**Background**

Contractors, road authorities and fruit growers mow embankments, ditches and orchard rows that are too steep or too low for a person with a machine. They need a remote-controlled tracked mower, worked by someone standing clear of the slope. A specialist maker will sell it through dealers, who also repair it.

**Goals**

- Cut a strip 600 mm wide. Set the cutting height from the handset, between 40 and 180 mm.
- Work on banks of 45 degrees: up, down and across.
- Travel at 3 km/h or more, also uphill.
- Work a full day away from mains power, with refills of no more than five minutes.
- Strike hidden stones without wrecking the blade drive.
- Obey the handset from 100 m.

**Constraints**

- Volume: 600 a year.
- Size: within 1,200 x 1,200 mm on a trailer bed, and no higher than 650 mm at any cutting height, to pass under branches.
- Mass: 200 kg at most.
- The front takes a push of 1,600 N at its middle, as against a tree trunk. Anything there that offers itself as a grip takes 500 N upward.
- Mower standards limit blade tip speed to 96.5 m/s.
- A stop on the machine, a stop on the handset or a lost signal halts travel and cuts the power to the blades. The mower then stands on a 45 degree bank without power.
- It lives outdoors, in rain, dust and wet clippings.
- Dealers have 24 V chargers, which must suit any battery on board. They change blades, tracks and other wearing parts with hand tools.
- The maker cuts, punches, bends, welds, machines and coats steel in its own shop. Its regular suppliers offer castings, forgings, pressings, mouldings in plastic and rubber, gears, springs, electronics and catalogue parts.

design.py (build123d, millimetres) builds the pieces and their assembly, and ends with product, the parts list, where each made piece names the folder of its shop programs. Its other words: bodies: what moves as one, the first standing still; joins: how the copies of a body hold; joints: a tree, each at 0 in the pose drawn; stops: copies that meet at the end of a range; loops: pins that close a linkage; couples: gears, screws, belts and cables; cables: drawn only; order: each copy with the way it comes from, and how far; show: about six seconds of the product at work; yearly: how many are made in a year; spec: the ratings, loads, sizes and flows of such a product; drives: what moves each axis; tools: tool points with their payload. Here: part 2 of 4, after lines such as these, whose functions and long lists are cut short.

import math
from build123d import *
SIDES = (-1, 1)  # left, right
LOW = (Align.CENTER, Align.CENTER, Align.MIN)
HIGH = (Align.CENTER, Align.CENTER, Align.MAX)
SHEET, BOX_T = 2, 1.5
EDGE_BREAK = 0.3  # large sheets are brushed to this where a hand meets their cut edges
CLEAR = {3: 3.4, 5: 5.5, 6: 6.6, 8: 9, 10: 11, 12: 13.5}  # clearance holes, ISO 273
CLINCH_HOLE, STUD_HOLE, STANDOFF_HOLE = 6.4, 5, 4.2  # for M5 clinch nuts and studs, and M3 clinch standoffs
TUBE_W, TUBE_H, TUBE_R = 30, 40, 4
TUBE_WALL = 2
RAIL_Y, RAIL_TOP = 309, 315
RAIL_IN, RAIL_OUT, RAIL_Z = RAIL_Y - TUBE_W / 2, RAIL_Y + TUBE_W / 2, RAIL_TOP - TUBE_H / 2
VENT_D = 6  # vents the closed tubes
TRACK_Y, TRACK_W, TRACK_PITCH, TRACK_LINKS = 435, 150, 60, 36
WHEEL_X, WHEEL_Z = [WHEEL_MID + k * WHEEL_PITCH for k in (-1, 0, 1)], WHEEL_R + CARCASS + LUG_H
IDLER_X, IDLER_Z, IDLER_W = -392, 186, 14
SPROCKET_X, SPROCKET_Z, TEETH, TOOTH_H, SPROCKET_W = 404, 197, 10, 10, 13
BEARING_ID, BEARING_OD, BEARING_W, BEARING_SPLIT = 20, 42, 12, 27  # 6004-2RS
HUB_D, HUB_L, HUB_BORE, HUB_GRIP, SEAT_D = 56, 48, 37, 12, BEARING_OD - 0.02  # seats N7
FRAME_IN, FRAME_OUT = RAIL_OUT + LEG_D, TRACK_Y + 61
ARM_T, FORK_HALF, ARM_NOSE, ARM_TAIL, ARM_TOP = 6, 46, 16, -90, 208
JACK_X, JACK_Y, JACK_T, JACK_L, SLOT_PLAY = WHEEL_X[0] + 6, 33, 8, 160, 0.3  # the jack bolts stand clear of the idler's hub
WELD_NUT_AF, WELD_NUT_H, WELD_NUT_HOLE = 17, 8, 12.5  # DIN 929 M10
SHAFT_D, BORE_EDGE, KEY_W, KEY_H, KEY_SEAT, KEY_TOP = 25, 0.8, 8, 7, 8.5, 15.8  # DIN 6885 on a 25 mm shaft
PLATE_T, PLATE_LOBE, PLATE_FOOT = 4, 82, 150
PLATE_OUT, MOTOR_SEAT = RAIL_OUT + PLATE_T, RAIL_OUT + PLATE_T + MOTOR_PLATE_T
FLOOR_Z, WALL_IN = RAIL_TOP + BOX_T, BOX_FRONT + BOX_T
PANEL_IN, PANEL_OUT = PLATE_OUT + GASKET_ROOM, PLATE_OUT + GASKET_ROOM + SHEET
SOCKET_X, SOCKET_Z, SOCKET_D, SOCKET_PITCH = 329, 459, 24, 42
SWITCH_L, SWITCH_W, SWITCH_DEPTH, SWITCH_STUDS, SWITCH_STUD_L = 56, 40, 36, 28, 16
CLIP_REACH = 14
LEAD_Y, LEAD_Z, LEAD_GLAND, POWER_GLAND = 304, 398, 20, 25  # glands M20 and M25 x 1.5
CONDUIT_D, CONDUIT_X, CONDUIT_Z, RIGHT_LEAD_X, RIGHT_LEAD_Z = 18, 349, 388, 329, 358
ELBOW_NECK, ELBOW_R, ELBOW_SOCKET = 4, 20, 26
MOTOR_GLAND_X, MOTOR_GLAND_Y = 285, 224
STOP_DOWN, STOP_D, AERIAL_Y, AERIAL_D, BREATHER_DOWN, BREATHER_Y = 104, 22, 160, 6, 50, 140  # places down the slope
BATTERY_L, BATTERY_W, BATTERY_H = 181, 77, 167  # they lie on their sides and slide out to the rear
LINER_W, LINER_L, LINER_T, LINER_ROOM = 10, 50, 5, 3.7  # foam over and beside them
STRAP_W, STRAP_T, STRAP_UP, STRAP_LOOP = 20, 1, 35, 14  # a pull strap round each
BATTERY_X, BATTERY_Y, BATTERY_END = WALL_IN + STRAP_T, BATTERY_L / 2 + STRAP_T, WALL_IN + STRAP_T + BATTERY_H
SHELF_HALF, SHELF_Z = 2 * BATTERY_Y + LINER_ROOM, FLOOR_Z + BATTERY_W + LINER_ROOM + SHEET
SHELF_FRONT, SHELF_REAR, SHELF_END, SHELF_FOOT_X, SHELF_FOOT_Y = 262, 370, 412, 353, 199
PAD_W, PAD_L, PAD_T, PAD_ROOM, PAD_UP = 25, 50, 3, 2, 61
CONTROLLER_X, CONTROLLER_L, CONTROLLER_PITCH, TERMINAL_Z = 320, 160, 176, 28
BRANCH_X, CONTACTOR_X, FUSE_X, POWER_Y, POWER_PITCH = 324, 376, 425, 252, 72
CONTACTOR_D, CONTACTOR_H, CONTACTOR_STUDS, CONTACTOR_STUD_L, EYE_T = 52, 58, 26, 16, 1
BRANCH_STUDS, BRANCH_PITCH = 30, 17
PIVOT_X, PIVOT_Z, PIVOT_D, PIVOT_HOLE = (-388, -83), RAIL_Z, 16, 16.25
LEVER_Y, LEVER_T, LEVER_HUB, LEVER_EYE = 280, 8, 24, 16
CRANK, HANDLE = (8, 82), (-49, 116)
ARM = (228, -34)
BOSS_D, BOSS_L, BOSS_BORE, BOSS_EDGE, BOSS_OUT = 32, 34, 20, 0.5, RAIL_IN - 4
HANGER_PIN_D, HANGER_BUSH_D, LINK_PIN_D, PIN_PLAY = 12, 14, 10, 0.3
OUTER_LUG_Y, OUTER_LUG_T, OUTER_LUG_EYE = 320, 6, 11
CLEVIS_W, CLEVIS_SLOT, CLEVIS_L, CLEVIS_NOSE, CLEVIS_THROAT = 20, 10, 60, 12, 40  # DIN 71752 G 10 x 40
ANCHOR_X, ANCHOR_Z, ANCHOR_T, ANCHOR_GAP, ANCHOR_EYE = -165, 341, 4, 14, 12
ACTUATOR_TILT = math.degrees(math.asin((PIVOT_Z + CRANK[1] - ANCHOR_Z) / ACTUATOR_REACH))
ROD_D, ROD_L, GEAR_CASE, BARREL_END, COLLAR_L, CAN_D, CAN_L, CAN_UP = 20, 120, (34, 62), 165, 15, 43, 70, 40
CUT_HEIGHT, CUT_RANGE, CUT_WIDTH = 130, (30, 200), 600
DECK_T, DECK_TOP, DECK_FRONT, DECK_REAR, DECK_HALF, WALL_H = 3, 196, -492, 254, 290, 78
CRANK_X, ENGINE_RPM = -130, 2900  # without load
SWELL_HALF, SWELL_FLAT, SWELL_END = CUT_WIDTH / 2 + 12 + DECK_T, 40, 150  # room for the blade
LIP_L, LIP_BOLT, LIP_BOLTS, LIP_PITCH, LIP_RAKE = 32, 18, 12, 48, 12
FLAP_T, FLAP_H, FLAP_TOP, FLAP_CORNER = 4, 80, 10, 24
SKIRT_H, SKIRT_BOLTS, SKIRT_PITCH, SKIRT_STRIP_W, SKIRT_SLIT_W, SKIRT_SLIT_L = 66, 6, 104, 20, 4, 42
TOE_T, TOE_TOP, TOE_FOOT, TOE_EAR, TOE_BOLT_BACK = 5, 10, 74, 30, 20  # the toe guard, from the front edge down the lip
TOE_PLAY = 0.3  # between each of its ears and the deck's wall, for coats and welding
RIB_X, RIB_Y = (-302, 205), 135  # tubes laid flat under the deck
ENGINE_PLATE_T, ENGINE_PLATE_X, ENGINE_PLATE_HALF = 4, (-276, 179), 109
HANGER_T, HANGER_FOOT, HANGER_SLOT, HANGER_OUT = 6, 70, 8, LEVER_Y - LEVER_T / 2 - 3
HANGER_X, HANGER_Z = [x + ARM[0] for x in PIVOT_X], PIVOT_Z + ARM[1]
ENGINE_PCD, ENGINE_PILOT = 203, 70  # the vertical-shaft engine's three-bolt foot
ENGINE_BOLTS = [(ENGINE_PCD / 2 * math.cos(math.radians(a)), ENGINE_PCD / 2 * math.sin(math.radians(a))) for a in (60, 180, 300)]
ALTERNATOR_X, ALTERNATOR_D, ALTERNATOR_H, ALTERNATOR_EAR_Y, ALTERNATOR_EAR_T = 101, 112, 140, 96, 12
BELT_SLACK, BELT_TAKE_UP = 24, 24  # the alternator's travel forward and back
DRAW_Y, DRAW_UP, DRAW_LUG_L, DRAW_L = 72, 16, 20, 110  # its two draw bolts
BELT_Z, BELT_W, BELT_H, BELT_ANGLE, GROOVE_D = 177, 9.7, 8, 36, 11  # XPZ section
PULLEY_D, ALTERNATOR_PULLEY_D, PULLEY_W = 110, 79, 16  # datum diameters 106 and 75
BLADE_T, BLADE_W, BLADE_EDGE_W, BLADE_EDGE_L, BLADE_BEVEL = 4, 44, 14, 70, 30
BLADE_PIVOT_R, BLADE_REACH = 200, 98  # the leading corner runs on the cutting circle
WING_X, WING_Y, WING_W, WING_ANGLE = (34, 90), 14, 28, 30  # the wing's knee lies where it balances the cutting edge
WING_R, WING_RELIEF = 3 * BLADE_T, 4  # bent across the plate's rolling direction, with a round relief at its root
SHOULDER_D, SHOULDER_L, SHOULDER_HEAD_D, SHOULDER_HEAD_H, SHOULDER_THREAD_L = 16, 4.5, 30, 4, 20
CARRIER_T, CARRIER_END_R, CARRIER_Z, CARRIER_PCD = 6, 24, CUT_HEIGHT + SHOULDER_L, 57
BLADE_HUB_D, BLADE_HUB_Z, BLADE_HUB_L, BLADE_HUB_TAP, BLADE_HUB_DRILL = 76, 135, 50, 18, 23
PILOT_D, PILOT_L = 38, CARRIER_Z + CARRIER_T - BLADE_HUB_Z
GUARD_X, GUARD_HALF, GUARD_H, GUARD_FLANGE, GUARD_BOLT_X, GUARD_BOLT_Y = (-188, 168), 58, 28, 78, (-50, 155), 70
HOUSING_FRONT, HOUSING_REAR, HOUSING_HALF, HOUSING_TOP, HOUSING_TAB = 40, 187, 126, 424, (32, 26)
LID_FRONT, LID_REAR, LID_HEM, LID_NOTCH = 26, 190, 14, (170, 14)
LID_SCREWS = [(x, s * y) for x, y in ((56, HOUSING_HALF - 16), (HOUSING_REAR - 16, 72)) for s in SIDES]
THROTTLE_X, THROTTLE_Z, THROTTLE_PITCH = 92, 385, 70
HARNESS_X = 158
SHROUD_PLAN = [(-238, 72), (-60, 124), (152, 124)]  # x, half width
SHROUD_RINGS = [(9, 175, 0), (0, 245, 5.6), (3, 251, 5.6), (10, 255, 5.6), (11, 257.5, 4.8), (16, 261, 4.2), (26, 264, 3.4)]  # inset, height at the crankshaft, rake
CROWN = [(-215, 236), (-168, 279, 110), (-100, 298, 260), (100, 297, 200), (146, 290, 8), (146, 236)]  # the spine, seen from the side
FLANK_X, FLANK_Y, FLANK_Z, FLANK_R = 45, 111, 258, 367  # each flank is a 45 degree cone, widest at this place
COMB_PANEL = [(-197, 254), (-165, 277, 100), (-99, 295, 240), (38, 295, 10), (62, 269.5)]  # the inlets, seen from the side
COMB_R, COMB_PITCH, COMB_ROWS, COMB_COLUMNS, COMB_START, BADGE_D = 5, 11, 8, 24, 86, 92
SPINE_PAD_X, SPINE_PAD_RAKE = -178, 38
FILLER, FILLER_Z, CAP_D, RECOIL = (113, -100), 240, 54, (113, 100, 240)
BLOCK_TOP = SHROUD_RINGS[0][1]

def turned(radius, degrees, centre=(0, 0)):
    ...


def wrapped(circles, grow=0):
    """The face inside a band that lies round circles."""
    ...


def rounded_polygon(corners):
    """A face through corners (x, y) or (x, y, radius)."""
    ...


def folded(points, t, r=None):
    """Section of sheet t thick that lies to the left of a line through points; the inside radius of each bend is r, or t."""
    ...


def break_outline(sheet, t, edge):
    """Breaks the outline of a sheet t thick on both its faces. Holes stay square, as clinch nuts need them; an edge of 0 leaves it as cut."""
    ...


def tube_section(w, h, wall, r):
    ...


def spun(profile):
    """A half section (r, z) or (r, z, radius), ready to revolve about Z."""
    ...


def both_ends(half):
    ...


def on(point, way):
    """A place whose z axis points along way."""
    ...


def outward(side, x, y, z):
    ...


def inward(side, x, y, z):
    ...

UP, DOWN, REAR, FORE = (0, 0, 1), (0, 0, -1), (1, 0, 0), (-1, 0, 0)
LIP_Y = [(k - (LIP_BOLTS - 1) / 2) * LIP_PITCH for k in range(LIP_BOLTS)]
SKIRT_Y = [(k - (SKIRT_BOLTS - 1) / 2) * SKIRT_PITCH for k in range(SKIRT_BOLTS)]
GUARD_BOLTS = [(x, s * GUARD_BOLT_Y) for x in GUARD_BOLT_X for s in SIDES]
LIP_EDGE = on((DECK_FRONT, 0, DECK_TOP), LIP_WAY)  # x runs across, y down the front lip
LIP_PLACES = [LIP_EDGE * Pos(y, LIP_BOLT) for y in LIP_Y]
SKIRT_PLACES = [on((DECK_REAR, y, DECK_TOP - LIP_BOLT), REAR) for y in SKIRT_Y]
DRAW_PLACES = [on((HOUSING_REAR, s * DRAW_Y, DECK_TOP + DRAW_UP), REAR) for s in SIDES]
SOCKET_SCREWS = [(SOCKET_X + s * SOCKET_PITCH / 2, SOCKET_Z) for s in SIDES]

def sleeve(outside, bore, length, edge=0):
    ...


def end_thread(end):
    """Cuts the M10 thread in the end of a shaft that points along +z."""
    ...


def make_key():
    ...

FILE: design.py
def make_actuator_case():
    """The rear eye is the origin, its pin along z; the tube runs toward -x with the motor over it."""
    back, front = GEAR_CASE
    with BuildPart() as case:
        extrude(Plane.YZ.offset(-front) * wrapped([(0, 0, 19), (CAN_UP, 0, 20)]), front - back, dir=REAR)
        fillet(case.faces().sort_by(Axis.X)[-1].edges(), 4)
        extrude(Plane.YZ.offset(-front) * wrapped([(0, 0, 16), (-6, 8, 9), (-6, -8, 9)]), BARREL_END - COLLAR_L - front, dir=FORE)
        with Locations(on((-front, CAN_UP, 0), FORE)):
            Cylinder(CAN_D / 2 + 0.5, 6, align=LOW)
        with Locations(*[on((-front, 17, s * 15), FORE) for s in SIDES]):
            Cylinder(3.5, 9, align=LOW)
        with Locations(on((-back - 8, 0, 0), FORE)):
            Cylinder(ROD_D / 2 + 0.05, BARREL_END, align=LOW, mode=Mode.SUBTRACT)
        with BuildSketch():
            SlotCenterPoint((-back / 2, 0), (0, 0), 20)
            Circle(LINK_PIN_D / 2, mode=Mode.SUBTRACT)
        extrude(amount=ANCHOR_GAP / 2 - 0.5, both=True)
    return case.part


def make_actuator_motor():
    with BuildPart() as can:
        Cylinder(CAN_D / 2, CAN_L, align=LOW)
    return can.part


def make_actuator_end_bell():
    with BuildPart() as bell:
        revolve(spun([(0, 0), (CAN_D / 2 + 0.5, 0), (CAN_D / 2 + 0.5, 5, 2), (8, 5), (7, 9), (0, 9)]), Axis.Z)
        with Locations(*[(s * 15, 0, 5) for s in SIDES]):
            Cylinder(2.5, 2, align=LOW)
    return bell.part


def make_actuator_rod():
    with BuildPart() as rod:
        with Locations(on((-11, 0, 0), REAR)):
            Cylinder(ROD_D / 2, ROD_L + 11, align=LOW)
        chamfer(rod.edges().filter_by(GeomType.CIRCLE), 1)
        Hole(LINK_PIN_D / 2)
    return rod.part


# Deck; its sheets share an origin on the crankshaft, at the top face

DECK_ORIGIN = Location((CRANK_X, 0, DECK_TOP))
IN_DECK = DECK_ORIGIN.inverse()
WALL_LINE = [(DECK_FRONT - CRANK_X, DECK_HALF), (-SWELL_END, DECK_HALF), (-SWELL_FLAT, SWELL_HALF), (SWELL_FLAT, SWELL_HALF), (SWELL_END, DECK_HALF),
             (DECK_REAR - CRANK_X - 2 * DECK_T, DECK_HALF)]
TOE_BOLTS = [outward(s, at.X, DECK_HALF, at.Z) for s in SIDES for at in [(LIP_EDGE * Pos(0, LIP_BOLT + 4, -TOE_BOLT_BACK)).position]]


def deck_openings():
    """What deck top and engine plate both leave open: the engine's pilot and bolts, and the slots that the alternator slides in."""
    with BuildSketch() as openings:
        Circle(ENGINE_PILOT / 2 + 0.5)
        with Locations(*ENGINE_BOLTS):
            Circle(CLEAR[8] / 2)
        for y, width in ((0, ALTERNATOR_PULLEY_D + 4), *((s * ALTERNATOR_EAR_Y, CLEAR[8]) for s in SIDES)):
            with Locations((ALTERNATOR_X - CRANK_X + (BELT_TAKE_UP - BELT_SLACK) / 2, y)):
                SlotCenterToCenter(BELT_TAKE_UP + BELT_SLACK + CLEAR[8] * bool(y), width)
    return openings.sketch


def make_deck_top(edge=EDGE_BREAK):
    lips = [(DECK_REAR, DECK_TOP - LIP_L), (DECK_REAR, DECK_TOP), (DECK_FRONT, DECK_TOP), turned(LIP_L, LIP_RAKE - 90, (DECK_FRONT, DECK_TOP))]
    with BuildPart() as top:
        extrude(IN_DECK * Plane.XZ.location * folded(lips, DECK_T), DECK_HALF, both=True)
        with BuildSketch():
            add(rounded_polygon([*WALL_LINE[1:-1], *((x, -y) for x, y in WALL_LINE[-2:0:-1])]))
        extrude(amount=DECK_T, dir=DOWN)
        with BuildSketch():
            add(deck_openings())
            with Locations(*[(x - CRANK_X, y) for x, y in GUARD_BOLTS]):
                Circle(CLEAR[8] / 2)
        extrude(amount=DECK_T, dir=DOWN, mode=Mode.SUBTRACT)
        with Locations(*[IN_DECK * place for place in LIP_PLACES + SKIRT_PLACES]):
            Hole(CLEAR[6] / 2, DECK_T + 1)
        break_outline(top, DECK_T, edge)
    return top.part


def make_engine_plate():
    """Doubles the deck under engine and alternator, between the ribs; the origin is on the crankshaft, at its underside"""
    front, rear = (x - CRANK_X for x in ENGINE_PLATE_X)
    with BuildPart() as plate:
        with BuildSketch():
            with Locations(((front + rear) / 2, 0)):
                RectangleRounded(rear - front, 2 * ENGINE_PLATE_HALF, 12)
            add(deck_openings(), mode=Mode.SUBTRACT)
            with Locations(*[(x - CRANK_X, y) for x, y in GUARD_BOLTS]):
                Circle(6 / 2, mode=Mode.SUBTRACT)  # M6
        extrude(amount=ENGINE_PLATE_T)
    return plate.part


CROSS_RIB_L, LONG_RIB_L = 2 * (DECK_HALF - DECK_T), RIB_X[1] - RIB_X[0] - TUBE_H


def deck_rib(length):
    """Frame tube, laid flat along y. Four ribs keep the deck's lowest mode above the engine's speed"""
    with BuildPart() as rib:
        extrude(Plane.XZ * tube_section(TUBE_H, TUBE_W, TUBE_WALL, TUBE_R), length / 2, both=True)
        Cylinder(VENT_D / 2, TUBE_W, align=HIGH, mode=Mode.SUBTRACT)
    return rib.part


def make_cross_rib():
    return deck_rib(CROSS_RIB_L)


def make_long_rib():
    return deck_rib(LONG_RIB_L)


def make_right_deck_wall(edge=EDGE_BREAK):
    """Its front edge leans back with the lip."""
    with BuildPart() as wall:
        extrude(Plane.XY.offset(-DECK_T) * folded(WALL_LINE[::-1], DECK_T), WALL_H, dir=DOWN)
        split(bisect_by=Plane(IN_DECK * LIP_EDGE).offset(-2 * DECK_T - 1), keep=Keep.BOTTOM)
        with Locations(IN_DECK * TOE_BOLTS[1]):
            Hole(CLEAR[6] / 2, DECK_T + 1)
        break_outline(wall, DECK_T, edge)
    return wall.part


def make_left_deck_wall(edge=EDGE_BREAK):
    with BuildPart() as wall:
        add(make_right_deck_wall(edge))
        mirror(about=Plane.XZ, mode=Mode.REPLACE)
    return wall.part


def make_toe_guard(edge=EDGE_BREAK):
    """Closes the front behind the flaps to below the blade, and takes their bolts; it is drawn on the lip's axes"""
    half, face = DECK_HALF - DECK_T - TOE_PLAY, -DECK_T
    with BuildPart() as guard:
        extrude(Plane.XZ.offset(-TOE_TOP) * folded([(half, -TOE_EAR), (half, face), (-half, face), (-half, -TOE_EAR)], TOE_T), TOE_FOOT - TOE_TOP, dir=(0, 1, 0))
        with Locations(*[LIP_EDGE.inverse() * place for place in LIP_PLACES + TOE_BOLTS]):
            Hole(6 / 2, DECK_T + TOE_T + 1)  # M6
        break_outline(guard, TOE_T, edge)
    return guard.part


def make_hanger():
    foot = DECK_TOP - HANGER_Z
    with BuildPart() as hanger:
        with BuildSketch():
            add(wrapped([(0, 0, LEVER_EYE), (2 - HANGER_FOOT / 2, foot + 2, 2), (HANGER_FOOT / 2 - 2, foot + 2, 2)]))
            Circle((HANGER_PIN_D + PIN_PLAY) / 2, mode=Mode.SUBTRACT)
        extrude(amount=HANGER_T)
    return hanger.part


def make_rear_hanger():
    """Its slot lets the tie rod level the deck"""
    foot, half = DECK_TOP - HANGER_Z, HANGER_SLOT / 2
    with BuildPart() as hanger:
        with BuildSketch():
            add(wrapped([(half, 0, LEVER_EYE), (-half, 0, LEVER_EYE), (2 - HANGER_FOOT / 2, foot + 2, 2), (HANGER_FOOT / 2 - 2, foot + 2, 2)]))
            SlotCenterToCenter(HANGER_SLOT, HANGER_PIN_D + PIN_PLAY, mode=Mode.SUBTRACT)
        extrude(amount=HANGER_T)
    return hanger.part


FLAP_HALF, SKIRT_HALF = LIP_PITCH - 0.5, LIP_BOLTS * LIP_PITCH / 2
FLAP_OUTLINE = [(-FLAP_HALF, FLAP_TOP - FLAP_H, FLAP_CORNER), (FLAP_HALF, FLAP_TOP - FLAP_H, FLAP_CORNER), (FLAP_HALF, FLAP_TOP, 2), (-FLAP_HALF, FLAP_TOP, 2)]


def make_flap():
    with BuildPart() as flap:
        with BuildSketch():
            add(rounded_polygon(FLAP_OUTLINE))
            with GridLocations(LIP_PITCH, 0, 2, 1):
                Circle(CLEAR[6] / 2, mode=Mode.SUBTRACT)
        extrude(amount=FLAP_T)
    return flap.part


def skirt_outline(height, slits=()):
    foot, root, w = FLAP_TOP - height, FLAP_TOP - height + SKIRT_SLIT_L, SKIRT_SLIT_W / 2
    fingers = [corner for y in slits for corner in ((y - w, foot, 4), (y - w, root, 1.5), (y + w, root, 1.5), (y + w, foot, 4))]
    return [(-SKIRT_HALF, foot, 4), *fingers, (SKIRT_HALF, foot, 4), (SKIRT_HALF, FLAP_TOP, 4), (-SKIRT_HALF, FLAP_TOP, 4)]


SKIRT_OUTLINE = skirt_outline(SKIRT_H, [y + LIP_PITCH / 2 for y in LIP_Y[:-1]])


def skirt_sheet(outline, t):
    with BuildPart() as strip:
        with BuildSketch():
            add(rounded_polygon(outline))
            with Locations(*[(y, 0) for y in SKIRT_Y]):
                Circle(CLEAR[6] / 2, mode=Mode.SUBTRACT)
        extrude(amount=t)
    return strip.part


def make_rear_skirt():
    """Slit into fingers, which the clippings push aside: the deck discharges to the rear"""
    return skirt_sheet(SKIRT_OUTLINE, FLAP_T)


def make_skirt_strip(edge=EDGE_BREAK):
    with BuildPart() as strip:
        add(skirt_sheet(skirt_outline(SKIRT_STRIP_W), SHEET))
        break_outline(strip, SHEET, edge)
    return strip.part


def make_alternator_housing():
    """Three walls, open to the engine, with four tabs for the lid."""
    height, (tab_w, tab_l) = HOUSING_TOP - DECK_TOP, HOUSING_TAB
    walls = [(HOUSING_FRONT, -HOUSING_HALF), (HOUSING_REAR, -HOUSING_HALF), (HOUSING_REAR, HOUSING_HALF), (HOUSING_FRONT, HOUSING_HALF)]
    with BuildPart() as housing:
        extrude(Pos(-CRANK_X, 0) * folded(walls, SHEET), height - 2 * SHEET, dir=UP)
        tab = folded([(0, height - 12), (0, height), (-tab_l, height)], SHEET)
        for x, y in LID_SCREWS:
            edge, way = ((x, math.copysign(HOUSING_HALF, y)), (0, math.copysign(1, y), 0)) if x < ALTERNATOR_X else ((HOUSING_REAR, y), REAR)
            extrude(Plane((edge[0] - CRANK_X, edge[1], 0), x_dir=way, z_dir=Vector(way).cross(Vector(UP))) * tab, tab_w / 2, both=True)
        with Locations(*[(x - CRANK_X, y, height) for x, y in LID_SCREWS]):
            Hole(CLINCH_HOLE / 2, SHEET + 1)
        with Locations(*[IN_DECK * place for place in DRAW_PLACES]):
            Hole(CLEAR[8] / 2, SHEET + 1)
        with Locations(IN_DECK * outward(1, HARNESS_X, HOUSING_HALF, CONDUIT_Z)):
            Hole((POWER_GLAND + 0.5) / 2, SHEET + 1)
        with Locations(*[IN_DECK * outward(1, THROTTLE_X + s * THROTTLE_PITCH / 2, HOUSING_HALF, THROTTLE_Z) for s in SIDES]):
            Hole(CLINCH_HOLE / 2, SHEET + 1)
    return housing.part


def make_alternator_lid():
    half = HOUSING_HALF + SHEET + 2.5
    with BuildPart() as lid:
        extrude(Plane.YZ * folded([(half, -LID_HEM), (half, SHEET), (-half, SHEET), (-half, -LID_HEM)], SHEET), LID_REAR - LID_FRONT, dir=REAR)
        with BuildSketch():
            RectangleRounded(2 * LID_NOTCH[1], LID_NOTCH[0], 10)
            with Locations(*[(x - LID_FRONT, y) for x, y in LID_SCREWS]):
                Circle(CLEAR[6] / 2)
        extrude(amount=SHEET, mode=Mode.SUBTRACT)
    return lid.part


def make_belt_guard(edge=EDGE_BREAK):
    """A tray under the belt; the origin is on the crankshaft, at the engine plate's underside"""
    front, rear = (x - CRANK_X for x in GUARD_X)
    hat = [(GUARD_FLANGE, 0), (GUARD_HALF, 0), (GUARD_HALF, SHEET - GUARD_H), (-GUARD_HALF, SHEET - GUARD_H), (-GUARD_HALF, 0), (-GUARD_FLANGE, 0)]
    ends = [(front - 2 * SHEET, -1), (front - 2 * SHEET, -GUARD_H), (rear + 2 * SHEET, -GUARD_H), (rear + 2 * SHEET, -1)]
    with BuildPart() as guard:
        extrude(Plane.YZ.offset(front) * folded(hat, SHEET), rear - front, dir=REAR)
        extrude(Plane.XZ * folded(ends, SHEET), GUARD_HALF - 2 * SHEET, both=True)
        Hole(BLADE_HUB_D / 2 + 3)
        with Locations(*[(x - CRANK_X, y) for x, y in GUARD_BOLTS]):
            Hole(CLEAR[6] / 2)
        with BuildSketch():  # slots that drain and air it, and show the belt
            with Locations(((ALTERNATOR_X - CRANK_X) / 2 + 10, 0)):
                with GridLocations(20, 0, 7, 1):
                    SlotOverall(2 * GUARD_HALF - 24, 8, rotation=90)
        extrude(amount=-GUARD_H, mode=Mode.SUBTRACT)
        if edge:  # round both end tabs, which a hand meets at a change of blades
            cuts = [face for face in guard.faces().filter_by(GeomType.PLANE) if abs(face.normal_at().X) < 0.001 and not front < face.center().X < rear]
            chamfer([line for face in cuts for line in face.edges() if line.length > SHEET + 0.001], edge)
    return guard.part


def belt_groove(diameter, z, depth=GROOVE_D):
    """A V groove for the belt, from its lower edge to its upper."""
    narrow = BELT_W / 2 - depth * math.tan(math.radians(BELT_ANGLE / 2))
    return [(diameter / 2, z - BELT_W / 2), (diameter / 2 - depth, z - narrow), (diameter / 2 - depth, z + narrow), (diameter / 2, z + BELT_W / 2)]


CARRIER_BOLTS = [turned(CARRIER_PCD / 2, a) for a in (45, 135, 225, 315)]


def blade_hub_outline():
    """From the pilot's end to the pulley's lower edge."""
    r, p, flange = BLADE_HUB_D / 2, PULLEY_D / 2, BELT_Z - BLADE_HUB_Z - PULLEY_W / 2
    return [(PILOT_D / 2 - 1, 0), (PILOT_D / 2, 1), (PILOT_D / 2, PILOT_L), (r - 1, PILOT_L), (r, PILOT_L + 1), (r, flange), (p - 0.5, flange), (p, flange + 0.5)]


def make_blade_hub():
    """The carrier's pilot and seat, and the crank pulley, in one; the origin is the pilot's end."""
    p, b = PULLEY_D / 2, SHAFT_D / 2
    with BuildPart() as hub:
        revolve(spun([(b + BORE_EDGE, 0), *blade_hub_outline(), *belt_groove(PULLEY_D, BELT_Z - BLADE_HUB_Z), (p, BLADE_HUB_L - 0.5), (p - 0.5, BLADE_HUB_L),
                      (b + BORE_EDGE, BLADE_HUB_L), (b, BLADE_HUB_L - BORE_EDGE), (b, BORE_EDGE)]), Axis.Z)
        Box(KEY_TOP, KEY_W, BLADE_HUB_L, align=(Align.MIN, Align.CENTER, Align.MIN), mode=Mode.SUBTRACT)
        with Locations(*[(x, y, PILOT_L) for x, y in CARRIER_BOLTS]):
            Cylinder(8 / 2, BLADE_HUB_TAP, align=LOW, mode=Mode.SUBTRACT)  # M8
            Cylinder(6.8 / 2, BLADE_HUB_DRILL, align=LOW, mode=Mode.SUBTRACT)
    return hub.part


def make_blade_carrier(edge=EDGE_BREAK):
    """It is balanced with its two blades on"""
    with BuildPart() as carrier:
        with BuildSketch():
            for s in SIDES:
                add(wrapped([(0, 0, BLADE_HUB_D / 2 + 3), (s * BLADE_PIVOT_R, 0, CARRIER_END_R)]))
            Circle((PILOT_D + 0.25) / 2, mode=Mode.SUBTRACT)
            with Locations(*CARRIER_BOLTS):
                Circle(CLEAR[8] / 2, mode=Mode.SUBTRACT)
            with GridLocations(2 * BLADE_PIVOT_R, 0, 2, 1):
                Circle(10.3 / 2, mode=Mode.SUBTRACT)
        extrude(amount=CARRIER_T)
        break_outline(carrier, CARRIER_T, edge)
    return carrier.part


def blade_blank():
    """The origin is its pivot, and its centre of mass lies on x, so that it spins as drawn, with the cutting corner outermost.
    The wing on its trailing edge lifts the grass and throws the clippings"""
    half, lead, tip = BLADE_W / 2, BLADE_W / 2 + BLADE_EDGE_W, BLADE_REACH
    root, knee, heel, foot, (inner, outer) = tip - BLADE_EDGE_L, (WING_Y, 0), WING_Y - 2 * BLADE_T, WING_Y - 5, WING_X
    with BuildPart() as blank:
        with BuildSketch():
            add(rounded_polygon([(-half, -half, 20), (4, -half, 10), (root, -lead), (tip, -lead), (tip, heel, 4), (outer, heel), (outer, foot),
                                 (inner, foot), (inner, foot - 2 * WING_RELIEF, WING_RELIEF), (4, half, 10), (-half, half, 20)]))
            Circle((SHOULDER_D + PIN_PLAY) / 2, mode=Mode.SUBTRACT)
        extrude(amount=BLADE_T)
        extrude(Plane.YZ.offset(inner) * folded([(0, 0), knee, turned(WING_W, WING_ANGLE, knee)], BLADE_T, WING_R), outer - inner, dir=REAR)
    return blank.part


def make_blade():
    """Swings back on its bolt when it strikes a stone. The carrier turns clockwise seen from above; the leading edge is bevelled on top."""
    lead, run = BLADE_W / 2 + BLADE_EDGE_W, BLADE_T / math.tan(math.radians(BLADE_BEVEL))
    with BuildPart() as blade:
        add(blade_blank())
        extrude(Plane.YZ * rounded_polygon([(-lead, 0), (-lead, BLADE_T), (run - lead, BLADE_T)]), CUT_WIDTH / 2, dir=REAR, mode=Mode.SUBTRACT)
    return blade.part


def make_shoulder_bolt():
    """Its low head lies under the blade; the shoulder is half a millimetre longer than the blade is thick."""
    head, r, end = SHOULDER_HEAD_D / 2, SHOULDER_D / 2, SHOULDER_L + SHOULDER_THREAD_L
    with BuildPart() as bolt:
        revolve(spun([(0, -SHOULDER_HEAD_H), (head - 4, -SHOULDER_HEAD_H), (head, -1.5), (head, 0), (r, 0), (r, SHOULDER_L), (5, SHOULDER_L), (5, end - 0.6),
                      (4.4, end), (0, end)]), Axis.Z)
        with BuildSketch(Plane.XY.offset(-SHOULDER_HEAD_H)):
            RegularPolygon(4, 6, major_radius=False)
        extrude(amount=5, mode=Mode.SUBTRACT)
    return bolt.part


def make_v_belt():
    with BuildPart() as belt:
        path = wrapped([(0, 0, PULLEY_D / 2), (ALTERNATOR_X - CRANK_X, 0, ALTERNATOR_PULLEY_D / 2)]).wire()
        section = Plane(path @ 0, x_dir=(path % 0).cross(Vector(UP)), z_dir=-(path % 0)) * rounded_polygon(belt_groove(0, 0, BELT_H))
        sweep(section, path, is_frenet=False)
    return belt.part


def make_alternator():
    """The origin is the middle of its foot; two ears take its bolts, and two lugs on them the draw bolts."""
    r = ALTERNATOR_D / 2
    with BuildPart() as case:
        revolve(spun([(8.55, 0), (r, 0), (r, 40), (r - 3, 40), (r - 3, 75), (r, 75), (r, ALTERNATOR_H - 25, 6), (r - 10, ALTERNATOR_H - 25),
                      (r - 10, ALTERNATOR_H, 8), (0, ALTERNATOR_H), (0, 50.1), (20.05, 50.1), (20.05, 19.9), (8.55, 19.9)]), Axis.Z)
        with BuildSketch():
            add(wrapped([(0, ALTERNATOR_EAR_Y, 12), (-10, 0, 22), (0, -ALTERNATOR_EAR_Y, 12), (10, 0, 22)]))
            Circle(r - 5, mode=Mode.SUBTRACT)
            with Locations(*[(0, s * ALTERNATOR_EAR_Y) for s in SIDES]):
                Circle(CLEAR[8] / 2, mode=Mode.SUBTRACT)
        extrude(amount=ALTERNATOR_EAR_T)
        with PolarLocations(r, 12, 15):
            with Locations((0, 0, 95)):
                Box(8, 8, 26, mode=Mode.SUBTRACT)
        with Locations(*[(0, s * DRAW_Y, 0) for s in SIDES]):
            Box(DRAW_LUG_L, 18, DRAW_UP + 9, align=LOW)
        with Locations(*[on((0, s * DRAW_Y, DRAW_UP), REAR) for s in SIDES]):
            Hole(8 / 2)  # M8
        with Locations(*[(s * 20, 22, ALTERNATOR_H) for s in SIDES]):
            Cylinder(4, 12, align=LOW)
    return case.part


def make_alternator_rotor():
    p, z = ALTERNATOR_PULLEY_D / 2, BELT_Z - DECK_TOP
    with BuildPart() as rotor:
        revolve(spun([(0, z - PULLEY_W / 2 - 3), (11, z - PULLEY_W / 2 - 3), (11, z - PULLEY_W / 2), (p, z - PULLEY_W / 2), *belt_groove(2 * p, z),
                      (p, z + PULLEY_W / 2), (8.5, z + PULLEY_W / 2), (8.5, 20), (20, 20), (20, 50), (0, 50)]), Axis.Z)
    return rotor.part


# Engine, 224 cc, vertical shaft; the origin is the crankshaft at the mounting face

CRANK_SHOULDER = DECK_TOP - BLADE_HUB_Z - BLADE_HUB_L
CRANK_KEY_Z = CRANK_SHOULDER + (BLADE_HUB_L - 1) / 2


def make_engine_block():
    with BuildPart() as block:
        revolve(spun([(16.05, -6), (ENGINE_PILOT / 2, -6), (ENGINE_PILOT / 2, 0), (90, 0), (90, 120), (104, 140), (104, BLOCK_TOP), (0, BLOCK_TOP), (0, 60.1),
                      (25.05, 60.1), (25.05, 19.9), (16.05, 19.9)]), Axis.Z)
        with Locations(*ENGINE_BOLTS):
            Cylinder(14, 24, align=LOW)
            Cylinder(8 / 2, 24, align=LOW, mode=Mode.SUBTRACT)  # M8
        with Locations((-152, -15, 108)):  # cylinder, its fins and the head
            Box(134, 84, 84)
            with GridLocations(11, 0, 8, 1):
                Box(4, 112, 108)
        extrude(Plane(on((-200, -15, 115), FORE)) * rounded_polygon([(-60, -60, 12), (60, -60, 12), (60, 52, 12), (-60, 52, 12)]), 18, dir=FORE)
        extrude(Plane(on((-218, -28, 100), FORE)) * rounded_polygon([(-41, -40, 16), (41, -40, 16), (41, 40, 16), (-41, 40, 16)]), 20, dir=FORE, taper=10)  # rocker cover
        with Locations(*[on((-218, -28 + i * 41, 100 + j * 38), FORE) for i in SIDES for j in SIDES]):
            Cylinder(5, 7, align=LOW)
        with Locations(on((-214, 28, 140), (-1, 0.3, 0.6))):  # spark plug cap
            Cylinder(8, 28, align=LOW)
        with Locations((-140, -75, 125), (-170, 45, 110)):  # inlet and exhaust flanges
            Box(40, 60, 36)
        with Locations((-32, -117, 150)):  # carburettor and its float bowl
            Box(60, 70, 36)
        with Locations((-24, -132, 120)):
            Cylinder(17, 26)
        with Locations(on((-36, -152, 142), (0, -1, 0))):  # choke shaft and lever
            Cylinder(6, 6, align=LOW)
            with Locations(Pos(0, 0, 6) * Rot(0, 0, 25)):
                Box(30, 8, 2, align=LOW)
        with Locations(on((10, 76, 50), (0, 0.55, 1))):  # oil filler
            Cylinder(11, 90, align=LOW)
            with Locations((0, 0, 90)):
                Cylinder(17, 14, align=LOW)
    return block.part

def make_crankshaft():
    with BuildPart() as shaft:
        end = CRANK_SHOULDER + BLADE_HUB_L - 1
        revolve(spun([(0, -60), (25, -60), (25, -20), (16, -20), (16, CRANK_SHOULDER), (SHAFT_D / 2 - 0.01, CRANK_SHOULDER), (SHAFT_D / 2 - 0.01, end - 1),
                      (SHAFT_D / 2 - 1, end), (0, end)]), Axis.Z)
        add(Pos(0, 0, CRANK_KEY_Z) * make_key(), mode=Mode.SUBTRACT)
        end_thread(end)
    return shaft.part


def crown_height(x):
    a, b = next(pair for pair in zip(CROWN, CROWN[1:]) if x <= pair[1][0])
    return a[1] + (b[1] - a[1]) * (x - a[0]) / (b[0] - a[0])


def flank(side, sunk=0):
    with BuildPart() as cone:
        with Locations(Pos(FLANK_X, side * (FLANK_Y - FLANK_R), FLANK_Z - 30 - sunk) * Rot(0, 0, -90 * side)):
            Cone(FLANK_R + 30, FLANK_R - 50, 80, align=LOW)
    return cone.part


def shroud_ring(inset, z, rake):
    (nose, nose_y), (waist, waist_y), (tail, tail_y) = SHROUD_PLAN
    half = [(nose + 1.5 * inset, nose_y - inset, 48 - inset), (waist, waist_y - inset, 600), (tail - inset, tail_y - inset, 38 - inset)]
    return Pos(0, 0, z) * Rot(0, -rake, 0) * rounded_polygon(both_ends(half))


def honeycomb():
    """Planes of the cells on the right flank."""
    cells, panel = [], rounded_polygon(COMB_PANEL).face()
    for row in range(COMB_ROWS):
        rise = row * COMB_PITCH * 0.87 / math.sqrt(2) - 5
        for column in range(COMB_COLUMNS):
            angle = COMB_START + math.degrees((column + row % 2 / 2) * COMB_PITCH / (FLANK_R - 20))
            (x, y), (u, v) = turned(FLANK_R - rise, angle, (FLANK_X, FLANK_Y - FLANK_R)), turned(1, angle)
            if panel.distance_to((x, FLANK_Z + rise, 0)) < 1:
                cells.append(Plane((x, y, FLANK_Z + rise), x_dir=(-u, -v, 1), z_dir=(u, v, 1)))
    return cells


def inlet():
    """What the right flank's sunk panel and its cells take out of the crown."""
    with BuildPart() as hollow:
        with BuildSketch(*honeycomb()):
            RegularPolygon(COMB_R, 6)
        extrude(amount=-7)
        extrude(Plane.XZ * rounded_polygon(COMB_PANEL), FLANK_Y + 10, dir=(0, 1, 0), mode=Mode.INTERSECT)
        add(extrude(Plane.XZ * rounded_polygon(COMB_PANEL), FLANK_Y + 10, dir=(0, 1, 0), mode=Mode.PRIVATE) - flank(1, 2))
    return hollow.part


def crown():
    (_, z, rake), hollow = SHROUD_RINGS[3], inlet()
    with BuildPart() as dome:
        extrude(Plane.XZ * rounded_polygon(CROWN), FLANK_Y + 10, both=True)
        for s in SIDES:
            add(flank(s), mode=Mode.INTERSECT)
        split(bisect_by=Plane(Pos(0, 0, z + 1) * Rot(0, -rake, 0)))
        add([hollow, hollow.mirror(Plane.XZ)], mode=Mode.SUBTRACT)
    return dome.part


def make_engine_shroud():
    """Fan cowl, fuel tank and recoil starter cover, with honeycomb inlets on both flanks."""
    top = crown_height(0)
    with BuildPart() as shroud:
        loft([shroud_ring(*ring) for ring in SHROUD_RINGS], ruled=True)
        add(crown())
        with BuildSketch(Plane.XY.offset(top - 5)):  # slots round the badge
            for radius in (BADGE_D / 2 + 8, BADGE_D / 2 + 16):
                for start in (-70, 25, 150):
                    SlotArc(Edge.make_circle(radius, start_angle=start, end_angle=start + (60 if start > 90 else 45)), 4)
            with Locations(*[(x, 0) for x in range(70, 125, 13)]):
                Rectangle(6, 26)
        extrude(amount=10, mode=Mode.SUBTRACT)
        with Locations(*[(x, 0, crown_height(x)) for x in range(-158, -70, 17)]):  # slots down the spine
            Box(11, 16, 12, mode=Mode.SUBTRACT)
        with Locations(Pos(SPINE_PAD_X, 0, crown_height(SPINE_PAD_X)) * Rot(0, -SPINE_PAD_RAKE, 0)):  # the pad ahead of them
            Box(16, 18, 3)
        with Locations((0, 0, top - 4)):
            Cylinder(BADGE_D / 2, 6, align=LOW)
        with Locations((*FILLER, FILLER_Z), RECOIL):
            Cylinder(CAP_D / 2 + 8, 100, align=LOW, mode=Mode.SUBTRACT)
    return shroud.part


def make_fuel_cap():
    """Filler neck and ribbed cap."""
    r = CAP_D / 2
    with BuildPart() as cap:
        revolve(spun([(0, 0), (r, 0), (r, 14), (r - 5, 18), (r - 5, 30), (r - 2, 30), (r - 2, 35), (r - 5, 35), (r - 5, 44), (r, 44), (r, 76, 5), (r - 10, 77),
                      (0, 77)]), Axis.Z)
        with PolarLocations(r + 3.5, 12):
            with Locations((0, 0, 52)):
                Cylinder(4.5, 30, align=LOW, mode=Mode.SUBTRACT)
    return cap.part


def make_recoil_handle():
    with BuildPart() as handle:
        Cone(12, 8, 34, align=LOW)
        with BuildSketch(Plane.XY.offset(30)):
            SlotOverall(62, 18, rotation=90)
        extrude(amount=15)
        fillet(handle.faces().sort_by(Axis.Z)[-1].edges(), 5)
    return handle.part


def make_air_cleaner():
    """On the engine's left; the origin is on the inlet flange's face."""
    with BuildPart() as box:
        extrude(Plane.YZ.offset(-88) * rounded_polygon([(0, -35), (0, 48), (-10, 48), (-10, 62, 3), (-54, 62, 6), (-78, 40, 6), (-78, -35, 10)]), 156, dir=REAR)
        fillet([edge for k in (0, -1) for edge in box.faces().sort_by(Axis.X)[k].edges() if edge.center().Y < -10.5], 2.5)
        with BuildSketch(Plane.XY.offset(4)):  # the seam under the lid
            with Locations((-10, -39)):
                Rectangle(160, 82)
                Rectangle(153, 75, mode=Mode.SUBTRACT)
        extrude(amount=2, mode=Mode.SUBTRACT)
        with Locations((-10, -46, 62)):  # a groove and a rib along the lid
            Box(148, 3, 3, mode=Mode.SUBTRACT)
        with Locations((-52, -24, 62)):
            Box(36, 5, 4)
        with Locations((-2, -80, 24)):  # the lid's catch
            Box(60, 6, 20)
            with Locations((0, -3, 0)):
                with GridLocations(7, 0, 8, 1):
                    Box(2.5, 3, 14, mode=Mode.SUBTRACT)
    return box.part


def make_muffler():
    """On the engine's right, in its slotted guard; the origin is on the exhaust flange's face."""
    with BuildPart() as muffler:
        with Locations((-12, 42, -2)):
            Box(120, 84, 122)
        fillet(muffler.edges(), 10)
        with Locations(*[(-72, 30, z) for z in range(-46, 46, 11)]):
            Box(6, 36, 5, mode=Mode.SUBTRACT)
        with Locations((-12, 60, 59)):  # the guard's seam
            Box(120, 2, 2, mode=Mode.SUBTRACT)
        with Locations(on((-60, 65, -10), FORE)):  # tail pipe
            Cylinder(12, 42, align=LOW)
            Cylinder(10.5, 42, align=LOW, mode=Mode.SUBTRACT)
    return muffler.part


def make_starter_motor():
    """Hangs under the tank; the origin is the middle of its top face."""
    with BuildPart() as starter:
        revolve(spun([(0, 0), (16, 0), (16, -14), (29, -18), (29, -30), (27, -30), (27, -92), (29, -92), (29, -104, 4), (0, -104)]), Axis.Z)
    return starter.part


def make_governor_plate():
    """The origin is on the carburettor's outer face."""
    with BuildPart() as plate:
        with BuildSketch():
            add(rounded_polygon([(-16, -16, 3), (62, -16, 3), (62, 46, 3), (-8, 46, 3), (-8, 16), (-16, 16, 3)]))
            with Locations((38, 36)):
                SlotOverall(34, 6, mode=Mode.SUBTRACT)
        extrude(amount=2)
        with Locations((0, 32, 2)):
            Cylinder(5, 4, align=LOW)
    return plate.part


def make_throttle():
    """Hand throttle; z stands off the housing's wall."""
    with BuildPart() as throttle:
        with BuildSketch():
            RectangleRounded(THROTTLE_PITCH + 18, 20, 6)
            with GridLocations(THROTTLE_PITCH, 0, 2, 1):
                Circle(CLEAR[5] / 2, mode=Mode.SUBTRACT)
        extrude(amount=4)
        extrude(rounded_polygon([(-26, 26, 6), (-26, -22, 14), (26, -22, 14), (26, 26, 6)]), 32, dir=UP)
        with Locations(Pos(0, -15, 20) * Rot(0, 0, 26)):
            with Locations((0, -32, 0)):
                Box(12, 64, 4)
            with Locations((0, -62, 0)):
                Box(14, 30, 14)
            with Locations((0, -80, 0)):
                Cylinder(8, 52)
    return throttle.part


# Electrics, bought

def make_battery():
    """12 V 20 Ah block; the terminals stand in notches at two corners of its lid."""
    with BuildPart() as battery:
        Box(BATTERY_W, BATTERY_L, BATTERY_H, align=LOW)
        fillet(battery.edges(), 3)
        with Locations(*[(-BATTERY_W / 2, s * BATTERY_L / 2, BATTERY_H) for s in SIDES]):
            Box(56, 56, 32, mode=Mode.SUBTRACT)
        with Locations(*[(-BATTERY_W / 2 + 16, s * (BATTERY_L / 2 - 14), BATTERY_H - 16) for s in SIDES]):
            Box(12, 12, 6, align=LOW)
    return battery.part


def make_battery_strap():
    """Webbing round a battery, with a loop at the rear to draw it out by; the origin is the battery's"""
    y = BATTERY_L / 2
    inside = rounded_polygon([(-y, 0, 3), (y, 0, 3), (y, BATTERY_H, 3), (y / 2, BATTERY_H, 8), (y / 3, BATTERY_H + STRAP_LOOP, 8),
                              (-y / 3, BATTERY_H + STRAP_LOOP, 8), (-y / 2, BATTERY_H, 8), (-y, BATTERY_H, 3)])
    with BuildPart() as strap:
        with BuildSketch(Plane.YZ.offset(BATTERY_W / 2 - STRAP_UP)):
            offset(inside, STRAP_T)
            add(inside, mode=Mode.SUBTRACT)
        extrude(amount=STRAP_W / 2, both=True)
    return strap.part


def make_battery_pad():
    with BuildPart() as pad:
        Box(PAD_L, PAD_W, PAD_T, align=LOW)
    return pad.part


def make_shelf_liner():
    with BuildPart() as liner:
        Box(LINER_L, LINER_W, LINER_T, align=LOW)
    return liner.part


def footed(width, pitch):
    """A 4 mm foot along y with a hole for an M5 screw at each end."""
    with BuildSketch() as foot:
        RectangleRounded(width, pitch + 16, 5)
        with GridLocations(0, pitch, 1, 2):
            Circle(CLEAR[5] / 2, mode=Mode.SUBTRACT)
    extrude(foot.sketch, 4)


def make_controller():
    with BuildPart() as controller:
        footed(60, CONTROLLER_PITCH)
        Box(80, CONTROLLER_L - 10, 48, align=LOW)
        with Locations((0, 0, 48)):  # fan
            Box(60, 60, 12, align=LOW)
            with Locations((0, 0, 6)):
                Cylinder(27, 6, align=LOW, mode=Mode.SUBTRACT)
                Cylinder(11, 6, align=LOW)
        with Locations((0, 0, TERMINAL_Z)):  # terminal strips at both ends
            Box(76, CONTROLLER_L, 18)
    return controller.part


def make_contactor():
    with BuildPart() as contactor:
        footed(30, POWER_PITCH)
        Cylinder(CONTACTOR_D / 2, CONTACTOR_H, align=LOW)
        with Locations(*[(s * CONTACTOR_STUDS / 2, 0, CONTACTOR_H) for s in SIDES]):
            Cylinder(8 / 2, CONTACTOR_STUD_L, align=LOW)
    return contactor.part


def lugged(d, length):
    """An axial part with a ring lug on each lead; it bridges the contactor's studs and lies beside its body"""
    x, y = CONTACTOR_STUDS / 2, CONTACTOR_D / 2 + d / 2 + 1
    with BuildPart() as part:
        with BuildSketch():
            for s in SIDES:
                add(wrapped([(s * x, 0, 7.5), (s * (x + 2), y, 2)]))
            with GridLocations(CONTACTOR_STUDS, 0, 2, 1):
                Circle(8.4 / 2, mode=Mode.SUBTRACT)
        extrude(amount=EYE_T)
        with Locations(on((0, y, EYE_T / 2), REAR)):
            Cylinder(d / 2, length)
            Cylinder(EYE_T, CONTACTOR_STUDS + 4)
    return part.part


def make_earth_bar():
    """All minus leads meet here"""
    with BuildPart() as bar:
        footed(28, POWER_PITCH)
        Box(24, POWER_PITCH - 18, 24, align=LOW)
        with Locations((0, 0, 24)):
            with GridLocations(0, BRANCH_PITCH, 1, 3):
                Cylinder(4, 10, align=LOW)
    return bar.part


def make_fuse_holder():
    with BuildPart() as holder:
        footed(28, POWER_PITCH)
        Box(28, POWER_PITCH - 20, 24, align=LOW)
        with Locations(*[(0, s * 16, 24) for s in SIDES]):
            Cylinder(4, 10, align=LOW)
    return holder.part


def make_branch_fuses():
    with BuildPart() as block:
        footed(28, POWER_PITCH)
        Box(BRANCH_STUDS + 12, POWER_PITCH - 20, 24, align=LOW)
        with Locations((0, 0, 24)):
            with GridLocations(BRANCH_STUDS, BRANCH_PITCH, 2, 3):
                Cylinder(2.5, 10, align=LOW)
    return block.part


def make_receiver():
    """The origin is the hole in its lug; z stands off the wall."""
    with BuildPart() as receiver:
        with BuildSketch():
            SlotCenterPoint((-8, 0), (0, 0), 16)
            Circle(CLEAR[5] / 2, mode=Mode.SUBTRACT)
        extrude(amount=3)
        with Locations((-36, 0, 0)):
            Box(48, 28, 15, align=LOW)
    return receiver.part


def make_cable_clip():
    with BuildPart() as clip:
        with BuildSketch():
            SlotCenterPoint((-6, 0), (0, 0), 11)
            Circle(CLEAR[5] / 2, mode=Mode.SUBTRACT)
        extrude(amount=3)
        with BuildSketch(Plane.YZ.offset(-14)):
            add(wrapped([(0, CLIP_REACH, 5), (-3, 2, 2), (3, 2, 2)]))
            with Locations((0, CLIP_REACH)):
                Circle(3, mode=Mode.SUBTRACT)
        extrude(amount=5)
    return clip.part


def make_charge_socket():
    """z = 0 is the side plate's outer face."""
    with BuildPart() as socket:
        with BuildSketch():
            add(wrapped([(SOCKET_PITCH / 2, 0, 7), (0, 0.1, 16), (-SOCKET_PITCH / 2, 0, 7), (0, -0.1, 16)]))
            with GridLocations(SOCKET_PITCH, 0, 2, 1):
                Circle(CLEAR[5] / 2, mode=Mode.SUBTRACT)
        extrude(amount=3)
        Cylinder(SOCKET_D / 2 - 0.3, 32, align=HIGH)
        with BuildSketch(Plane.XY.offset(3)):  # sprung flap
            RectangleRounded(28, 32, 4)
        extrude(amount=8, taper=8)
        with Locations(on((0, 16, 7), REAR)):
            Cylinder(4, 28)
    return socket.part


def make_main_switch():
    """Inside the box's right end, opposite the charge socket; z = 0 is the plate's inner face, and only neck and key pass it"""
    with BuildPart() as switch:
        with BuildSketch():
            SlotOverall(SWITCH_L, SWITCH_W)
        extrude(amount=-SWITCH_DEPTH)
        with GridLocations(SOCKET_PITCH, 0, 2, 1):
            Cylinder(5 / 2, 10, align=HIGH, mode=Mode.SUBTRACT)  # M5
        with Locations(*[(s * SWITCH_STUDS / 2, 0, -SWITCH_DEPTH) for s in SIDES]):
            Cylinder(8 / 2, SWITCH_STUD_L, align=HIGH)
        Cylinder(SOCKET_D / 2 - 0.3, PLATE_T + 10, align=LOW)
        with Locations((0, 0, PLATE_T + 10)):
            Box(7, 22, 14, align=LOW)
    return switch.part


def make_stop_button():
    with BuildPart() as button:
        revolve(spun([(0, -30), (10, -30), (10, -14), (STOP_D / 2, -14), (STOP_D / 2, 0), (15, 0), (15, 6), (9, 6), (9, 13), (20, 13), (20, 23, 6),
                      (0, 25)]), Axis.Z)
    return button.part


def make_aerial():
    """A quarter-wave stub; the cover is its ground plane"""
    with BuildPart() as aerial:
        revolve(spun([(0, -10), (AERIAL_D / 2, -10), (AERIAL_D / 2, 0), (7, 0), (7, 6), (4.5, 10), (4, 30, 3), (0, 30)]), Axis.Z)
    return aerial.part


def make_breather():
    """Lets battery gas out under the roof; its cap keeps the rain off"""
    r = POWER_GLAND / 2
    with BuildPart() as breather:
        revolve(spun([(r - 3, -8), (r, -8), (r, 0), (r + 3, 0), (r + 3, 2), (r, 2), (r, 7), (r + 2.5, 7), (r + 2.5, 4), (r + 4, 4), (r + 4, 10, 2), (0, 10),
                      (0, 7), (r - 3, 7)]), Axis.Z)
        with PolarLocations(0, 2):
            with Locations((r, 0, 5.5)):
                Box(r / 2 - 2, 10, 3, align=(Align.MAX, Align.CENTER, Align.CENTER), mode=Mode.SUBTRACT)
    return breather.part


# Standard parts

HEX = {5: (8, 3.5, 4.7, 6.2), 6: (10, 4, 5.2, 7), 8: (13, 5.3, 6.8, 9.2), 10: (16, 6.4, 8.4, 11.4), 12: (18, 7.5, 10.8, 14.4)}  # across flats, head, nut, lock nut
WASHER = {5: (5.3, 10, 1), 6: (6.4, 12, 1.6), 8: (8.4, 16, 1.6), 10: (10.5, 20, 2), 12: (13, 24, 2.5), 16: (17, 30, 3)}  # ISO 7089
WIDE_WASHER = {10: (10.5, 35, 4), 12: (13, 37, 3)}
PIN_HEAD = {10: (18, 4, 3.2), 12: (20, 4, 1.2), 16: (25, 4.5, 4)}  # ISO 2341: head across and high; width of the clip or split pin
E_CLIP = {12: (10, 20, 8.7)}  # DIN 6799: groove, outside, mouth


def hexagon(flats, height):
    """A chamfered hexagon that stands on z = 0."""
    corner = flats / math.sqrt(3)
    edge = min((corner - flats / 2) * 0.8, height / 4)
    with BuildPart() as prism:
        with BuildSketch():
            RegularPolygon(corner, 6)
        extrude(amount=height)
        revolve(spun([(0, 0), (flats / 2 - 0.05, 0), (corner + 0.05, edge), (corner + 0.05, height - edge), (flats / 2 - 0.05, height), (0, height)]), Axis.Z,
                mode=Mode.INTERSECT)
    return prism.part


def shank(d, length):
    revolve(spun([(0, 0), (0, -length), (d / 2 - 0.6, -length), (d / 2, 0.6 - length), (d / 2, 0)]), Axis.Z)


def hex_bolt(d, length):
    with BuildPart() as bolt:
        add(hexagon(*HEX[d][:2]))
        shank(d, length)
    return bolt.part


def make_carriage_bolt():
    """DIN 603 M8 x 35; its square neck runs in a slot and can't turn."""
    with BuildPart() as bolt:
        revolve(spun([(0, 0), (10, 0), (10, 4.8, 4), (0, 4.8)]), Axis.Z)
        Box(8.2, 8.2, 5, align=HIGH)
        shank(8, 35)
    return bolt.part


def button_screw(d, length, head, height):
    with BuildPart() as screw:
        revolve(spun([(0, 0), (head / 2, 0), (head / 2, height, height * 0.8), (0, height)]), Axis.Z)
        shank(d, length)
        with BuildSketch(Plane.XY.offset(height)):
            RegularPolygon(d * 0.35, 6)
        extrude(amount=-height * 0.6, mode=Mode.SUBTRACT)
    return screw.part


def nut(d, flats, height, collar=0):
    with BuildPart() as body:
        add(hexagon(flats, height))
        if collar:
            Cylinder(flats * 0.44, collar, align=LOW)
        Hole(d / 2)
    return body.part


def lock_nut(d):
    return nut(d, HEX[d][0], *HEX[d][2:])


def make_weld_nut():
    with BuildPart() as body:
        add(hexagon(WELD_NUT_AF, WELD_NUT_H))
        Cylinder(WELD_NUT_HOLE / 2 - 0.1, 1.2, align=HIGH)
        Hole(10 / 2)
    return body.part


def washer(bore, outside, t):
    return sleeve(outside, bore, t)


def make_clinch_nut():
    with BuildPart() as body:
        revolve(spun([(2.5, -0.9), (CLINCH_HOLE / 2, -0.9), (CLINCH_HOLE / 2, 0), (4.35, 0), (4.35, 2), (2.5, 2)]), Axis.Z)
    return body.part


def clinch_stud(length):
    with BuildPart() as stud:
        Cylinder(STUD_HOLE / 2, length, align=LOW)
        chamfer(stud.edges().sort_by(Axis.Z)[-1], 0.6)
    return stud.part


def clevis_pin(d, length, grip):
    """The head stands on z = 0; the clip's groove or the split pin's hole lies just past grip."""
    head, height, keeper = PIN_HEAD[d]
    r = d / 2 - 0.03
    with BuildPart() as pin:
        revolve(spun([(0, -length), (r - 1, -length), (r, 1.5 - length), (r, 0), (head / 2, 0), (head / 2, height - 1), (head / 2 - 1, height),
                      (0, height)]), Axis.Z)
        with Locations((0, 0, -grip - keeper / 2)):
            if d in E_CLIP:
                add(Pos(0, 0, -keeper / 2 - 0.025) * sleeve(head, E_CLIP[d][0], keeper + 0.05), mode=Mode.SUBTRACT)
            else:
                Cylinder(keeper / 2, head, rotation=(90, 0, 0), mode=Mode.SUBTRACT)
    return pin.part


def split_pin(d, pin_d):
    """It lies along y through the middle of its pin, the eye at +y; its short and its long leg are spread."""
    knee = pin_d / 2 + 1
    with BuildPart() as pin:
        Cylinder(d / 2 - 0.1, 2 * knee, rotation=(90, 0, 0))
        with Locations((0, pin_d / 2 + d, -d / 2 + 0.1)):
            add(sleeve(2 * d, d, d - 0.2))
        for s, leg in zip(SIDES, (pin_d - d, pin_d)):
            with Locations(Pos(0, -knee, 0) * Rot(0, 0, s * 80)):
                Box(d / 2, leg, d - 0.2, align=(Align.CENTER, Align.MAX, Align.CENTER))
    return pin.part


def e_clip(pin_d):
    groove, outside, mouth = E_CLIP[pin_d]
    with BuildPart() as clip:
        with BuildSketch():
            Circle(outside / 2)
            Circle(groove / 2, mode=Mode.SUBTRACT)
            Rectangle(outside, mouth, align=(Align.MIN, Align.CENTER), mode=Mode.SUBTRACT)
        extrude(amount=PIN_HEAD[pin_d][2])
    return clip.part


def gland(d, flats, bore):
    with BuildPart() as body:
        add(hexagon(flats, 3.5))
        revolve(spun([(0, -8), (d / 2, -8), (d / 2, 0), (d / 2 - 0.4, 0), (d / 2 - 0.4, 5.5), (flats * 0.56, 5.5), (flats * 0.56, 20), (d / 2 - 0.4, 25),
                      (0, 25)]), Axis.Z)
        Hole(bore / 2)
    return body.part


def make_elbow_gland():
    """Turns the conduit's leads through a right angle; its cap grips the conduit, which leaves toward -x"""
    r, bore, bend = POWER_GLAND / 2, (CONDUIT_D + 0.5) / 2, Axis((-ELBOW_R, 0, ELBOW_NECK), (0, -1, 0))
    with BuildPart() as elbow:
        add(hexagon(29, ELBOW_NECK))
        Cylinder(r, 8, align=HIGH)
        Hole(bore)
        with BuildSketch(Plane.XY.offset(ELBOW_NECK)):
            Circle(r)
            Circle(bore, mode=Mode.SUBTRACT)
        revolve(axis=bend, revolution_arc=90)
        revolve(on((-ELBOW_R, 0, ELBOW_NECK + ELBOW_R), FORE) * spun([(bore, 0), (r, 0), (r, 6), (r + 3, 6), (r + 3, ELBOW_SOCKET - 5), (r, ELBOW_SOCKET),
                                                                      (bore, ELBOW_SOCKET)]), Axis((0, 0, ELBOW_NECK + ELBOW_R), FORE))
    return elbow.part


# Where the copies stand

WHEELS = [outward(s, x, TRACK_Y, WHEEL_Z) for s in SIDES for x in WHEEL_X]
IDLERS = [outward(s, IDLER_X, TRACK_Y, IDLER_Z) for s in SIDES]
BEARINGS = [hub * Pos(0, 0, z) for hub in WHEELS + IDLERS for z in (-HUB_L / 2, HUB_L / 2 - BEARING_W)]
WHEEL_ENDS = [end for s in SIDES for x in WHEEL_X for end in (inward(s, x, FRAME_IN, WHEEL_Z), outward(s, x, FRAME_OUT, WHEEL_Z))]
IDLER_ENDS = [end for s in SIDES for end in (inward(s, IDLER_X, TRACK_Y - FORK_HALF - ARM_T, IDLER_Z), outward(s, IDLER_X, TRACK_Y + FORK_HALF + ARM_T, IDLER_Z))]
JACKS = [s * (TRACK_Y + k * JACK_Y) for s in SIDES for k in SIDES]
MOTORS = [outward(s, SPROCKET_X, MOTOR_SEAT, SPROCKET_Z) for s in SIDES]
CORNERS = [(s, x) for s in SIDES for x in PIVOT_X]  # left front, left rear, right front, right rear
LINK_X, LINK_Z = [x + CRANK[0] for x in PIVOT_X], PIVOT_Z + CRANK[1]
ACTUATORS = [on((ANCHOR_X, s * RAIL_Y, ANCHOR_Z), (0, -1, 0)) * Rot(0, 0, -ACTUATOR_TILT) for s in SIDES]
BOSS_IN, LEVER_OUT, CLEVIS_IN, ANCHOR_OUT = BOSS_OUT - BOSS_L, LEVER_Y + LEVER_T / 2, LEVER_Y - CLEVIS_W / 2, RAIL_Y + ANCHOR_GAP / 2 + ANCHOR_T
END_PLAY = 0.4
PINS = {  # diameter, length, the head's seat and the washer's seat from the middle, and side, x, z of each
    "Pivot pin": (PIVOT_D, 85, RAIL_OUT + WASHER[16][2], BOSS_IN, [(s, x, PIVOT_Z) for s, x in CORNERS]),
    "Hanger pin": (HANGER_PIN_D, 26, LEVER_OUT + END_PLAY, HANGER_OUT - HANGER_T, [(s, x + ARM[0], HANGER_Z) for s, x in CORNERS]),
    "Lever pin": (LINK_PIN_D, 65, OUTER_LUG_Y + OUTER_LUG_T, CLEVIS_IN, [(s, LINK_X[0], LINK_Z) for s in SIDES]),
    "Clevis pin": (LINK_PIN_D, 30, CLEVIS_IN + CLEVIS_W, CLEVIS_IN, [(s, LINK_X[1], LINK_Z) for s in SIDES]),
    "Anchor pin": (LINK_PIN_D, 32, 2 * RAIL_Y - ANCHOR_OUT, ANCHOR_OUT, [(s, ANCHOR_X, ANCHOR_Z) for s in SIDES]),  # head inward: the hanger pin passes it
}
LINK_PINS = ("Lever pin", "Clevis pin", "Anchor pin")
HUB_PLACE = Pos(CRANK_X, 0, BLADE_HUB_Z)
BLADE_PLACES = [Pos(CRANK_X, 0, CUT_HEIGHT) * Rot(0, 0, 90 - 90 * s) * Pos(BLADE_PIVOT_R, 0, 0) for s in SIDES]
CRANK_PLACE = DECK_ORIGIN * Rot(180, 0, 0)
ALTERNATOR_PLACE = Pos(ALTERNATOR_X, 0, DECK_TOP)
EAR_PLACES = [ALTERNATOR_PLACE * Pos(0, s * ALTERNATOR_EAR_Y, 0) for s in SIDES]
ENGINE_SEATS = [DECK_ORIGIN * Pos(*hole) for hole in ENGINE_BOLTS]
THROTTLE_PLACE = outward(1, THROTTLE_X, HOUSING_HALF, THROTTLE_Z)
THROTTLE_HOLES = [THROTTLE_PLACE * Pos(s * THROTTLE_PITCH / 2, 0, 0) for s in SIDES]
LID_PLACES = [Pos(x, y, HOUSING_TOP) for x, y in LID_SCREWS]
LEAD_GLANDS = [on((WALL_IN, -LEAD_Y, LEAD_Z), REAR), inward(1, RIGHT_LEAD_X, PANEL_IN, RIGHT_LEAD_Z)]
POWER_GLANDS = [*(Pos(MOTOR_GLAND_X, s * MOTOR_GLAND_Y, FLOOR_Z) for s in SIDES), inward(1, HARNESS_X, HOUSING_HALF - SHEET, CONDUIT_Z)]
ELBOW_PLACE = outward(1, CONDUIT_X, PANEL_OUT, CONDUIT_Z)
LINER_X = (SHELF_FRONT + SHELF_REAR) / 2
LINERS = [*(on((LINER_X, s * BATTERY_Y / 2, SHELF_Z - SHEET), DOWN) for s in SIDES), *(inward(s, LINER_X, SHELF_HALF, FLOOR_Z + STRAP_UP) for s in SIDES)]
BATTERIES = [Plane((BATTERY_X, s * BATTERY_Y, FLOOR_Z + BATTERY_W / 2), DOWN, REAR).location for s in SIDES]
CONTACTOR_TOP = Pos(CONTACTOR_X, POWER_Y, FLOOR_Z + CONTACTOR_H)
SOCKET_HOLES, SWITCH_HOLES = ([outward(s, x, PLATE_OUT, z) for x, z in SOCKET_SCREWS] for s in SIDES)


def pin_grip(name):
    d, _, head, seat, _ = PINS[name]
    return abs(head - seat) + WASHER[d][2] + END_PLAY


def pin_places(*names, at="head"):
    """Places of these pins, or of their "washer" or "keeper"."""
    places = []
    for name in names:
        d, _, head, seat, spots = PINS[name]
        depth = {"head": 0, "washer": pin_grip(name) - END_PLAY, "keeper": pin_grip(name) + PIN_HEAD[d][2] / 2}[at]
        way = 1 if head > seat else -1
        places += [on((x, s * head, z), (0, s * way, 0)) * Pos(0, 0, -depth) * Rot(0, 0, 90 + 90 * s * way) for s, x, z in spots]
    return places


def pins(name):
    pin = clevis_pin(*PINS[name][:2], pin_grip(name))
    return [place * pin for place in pin_places(name)]
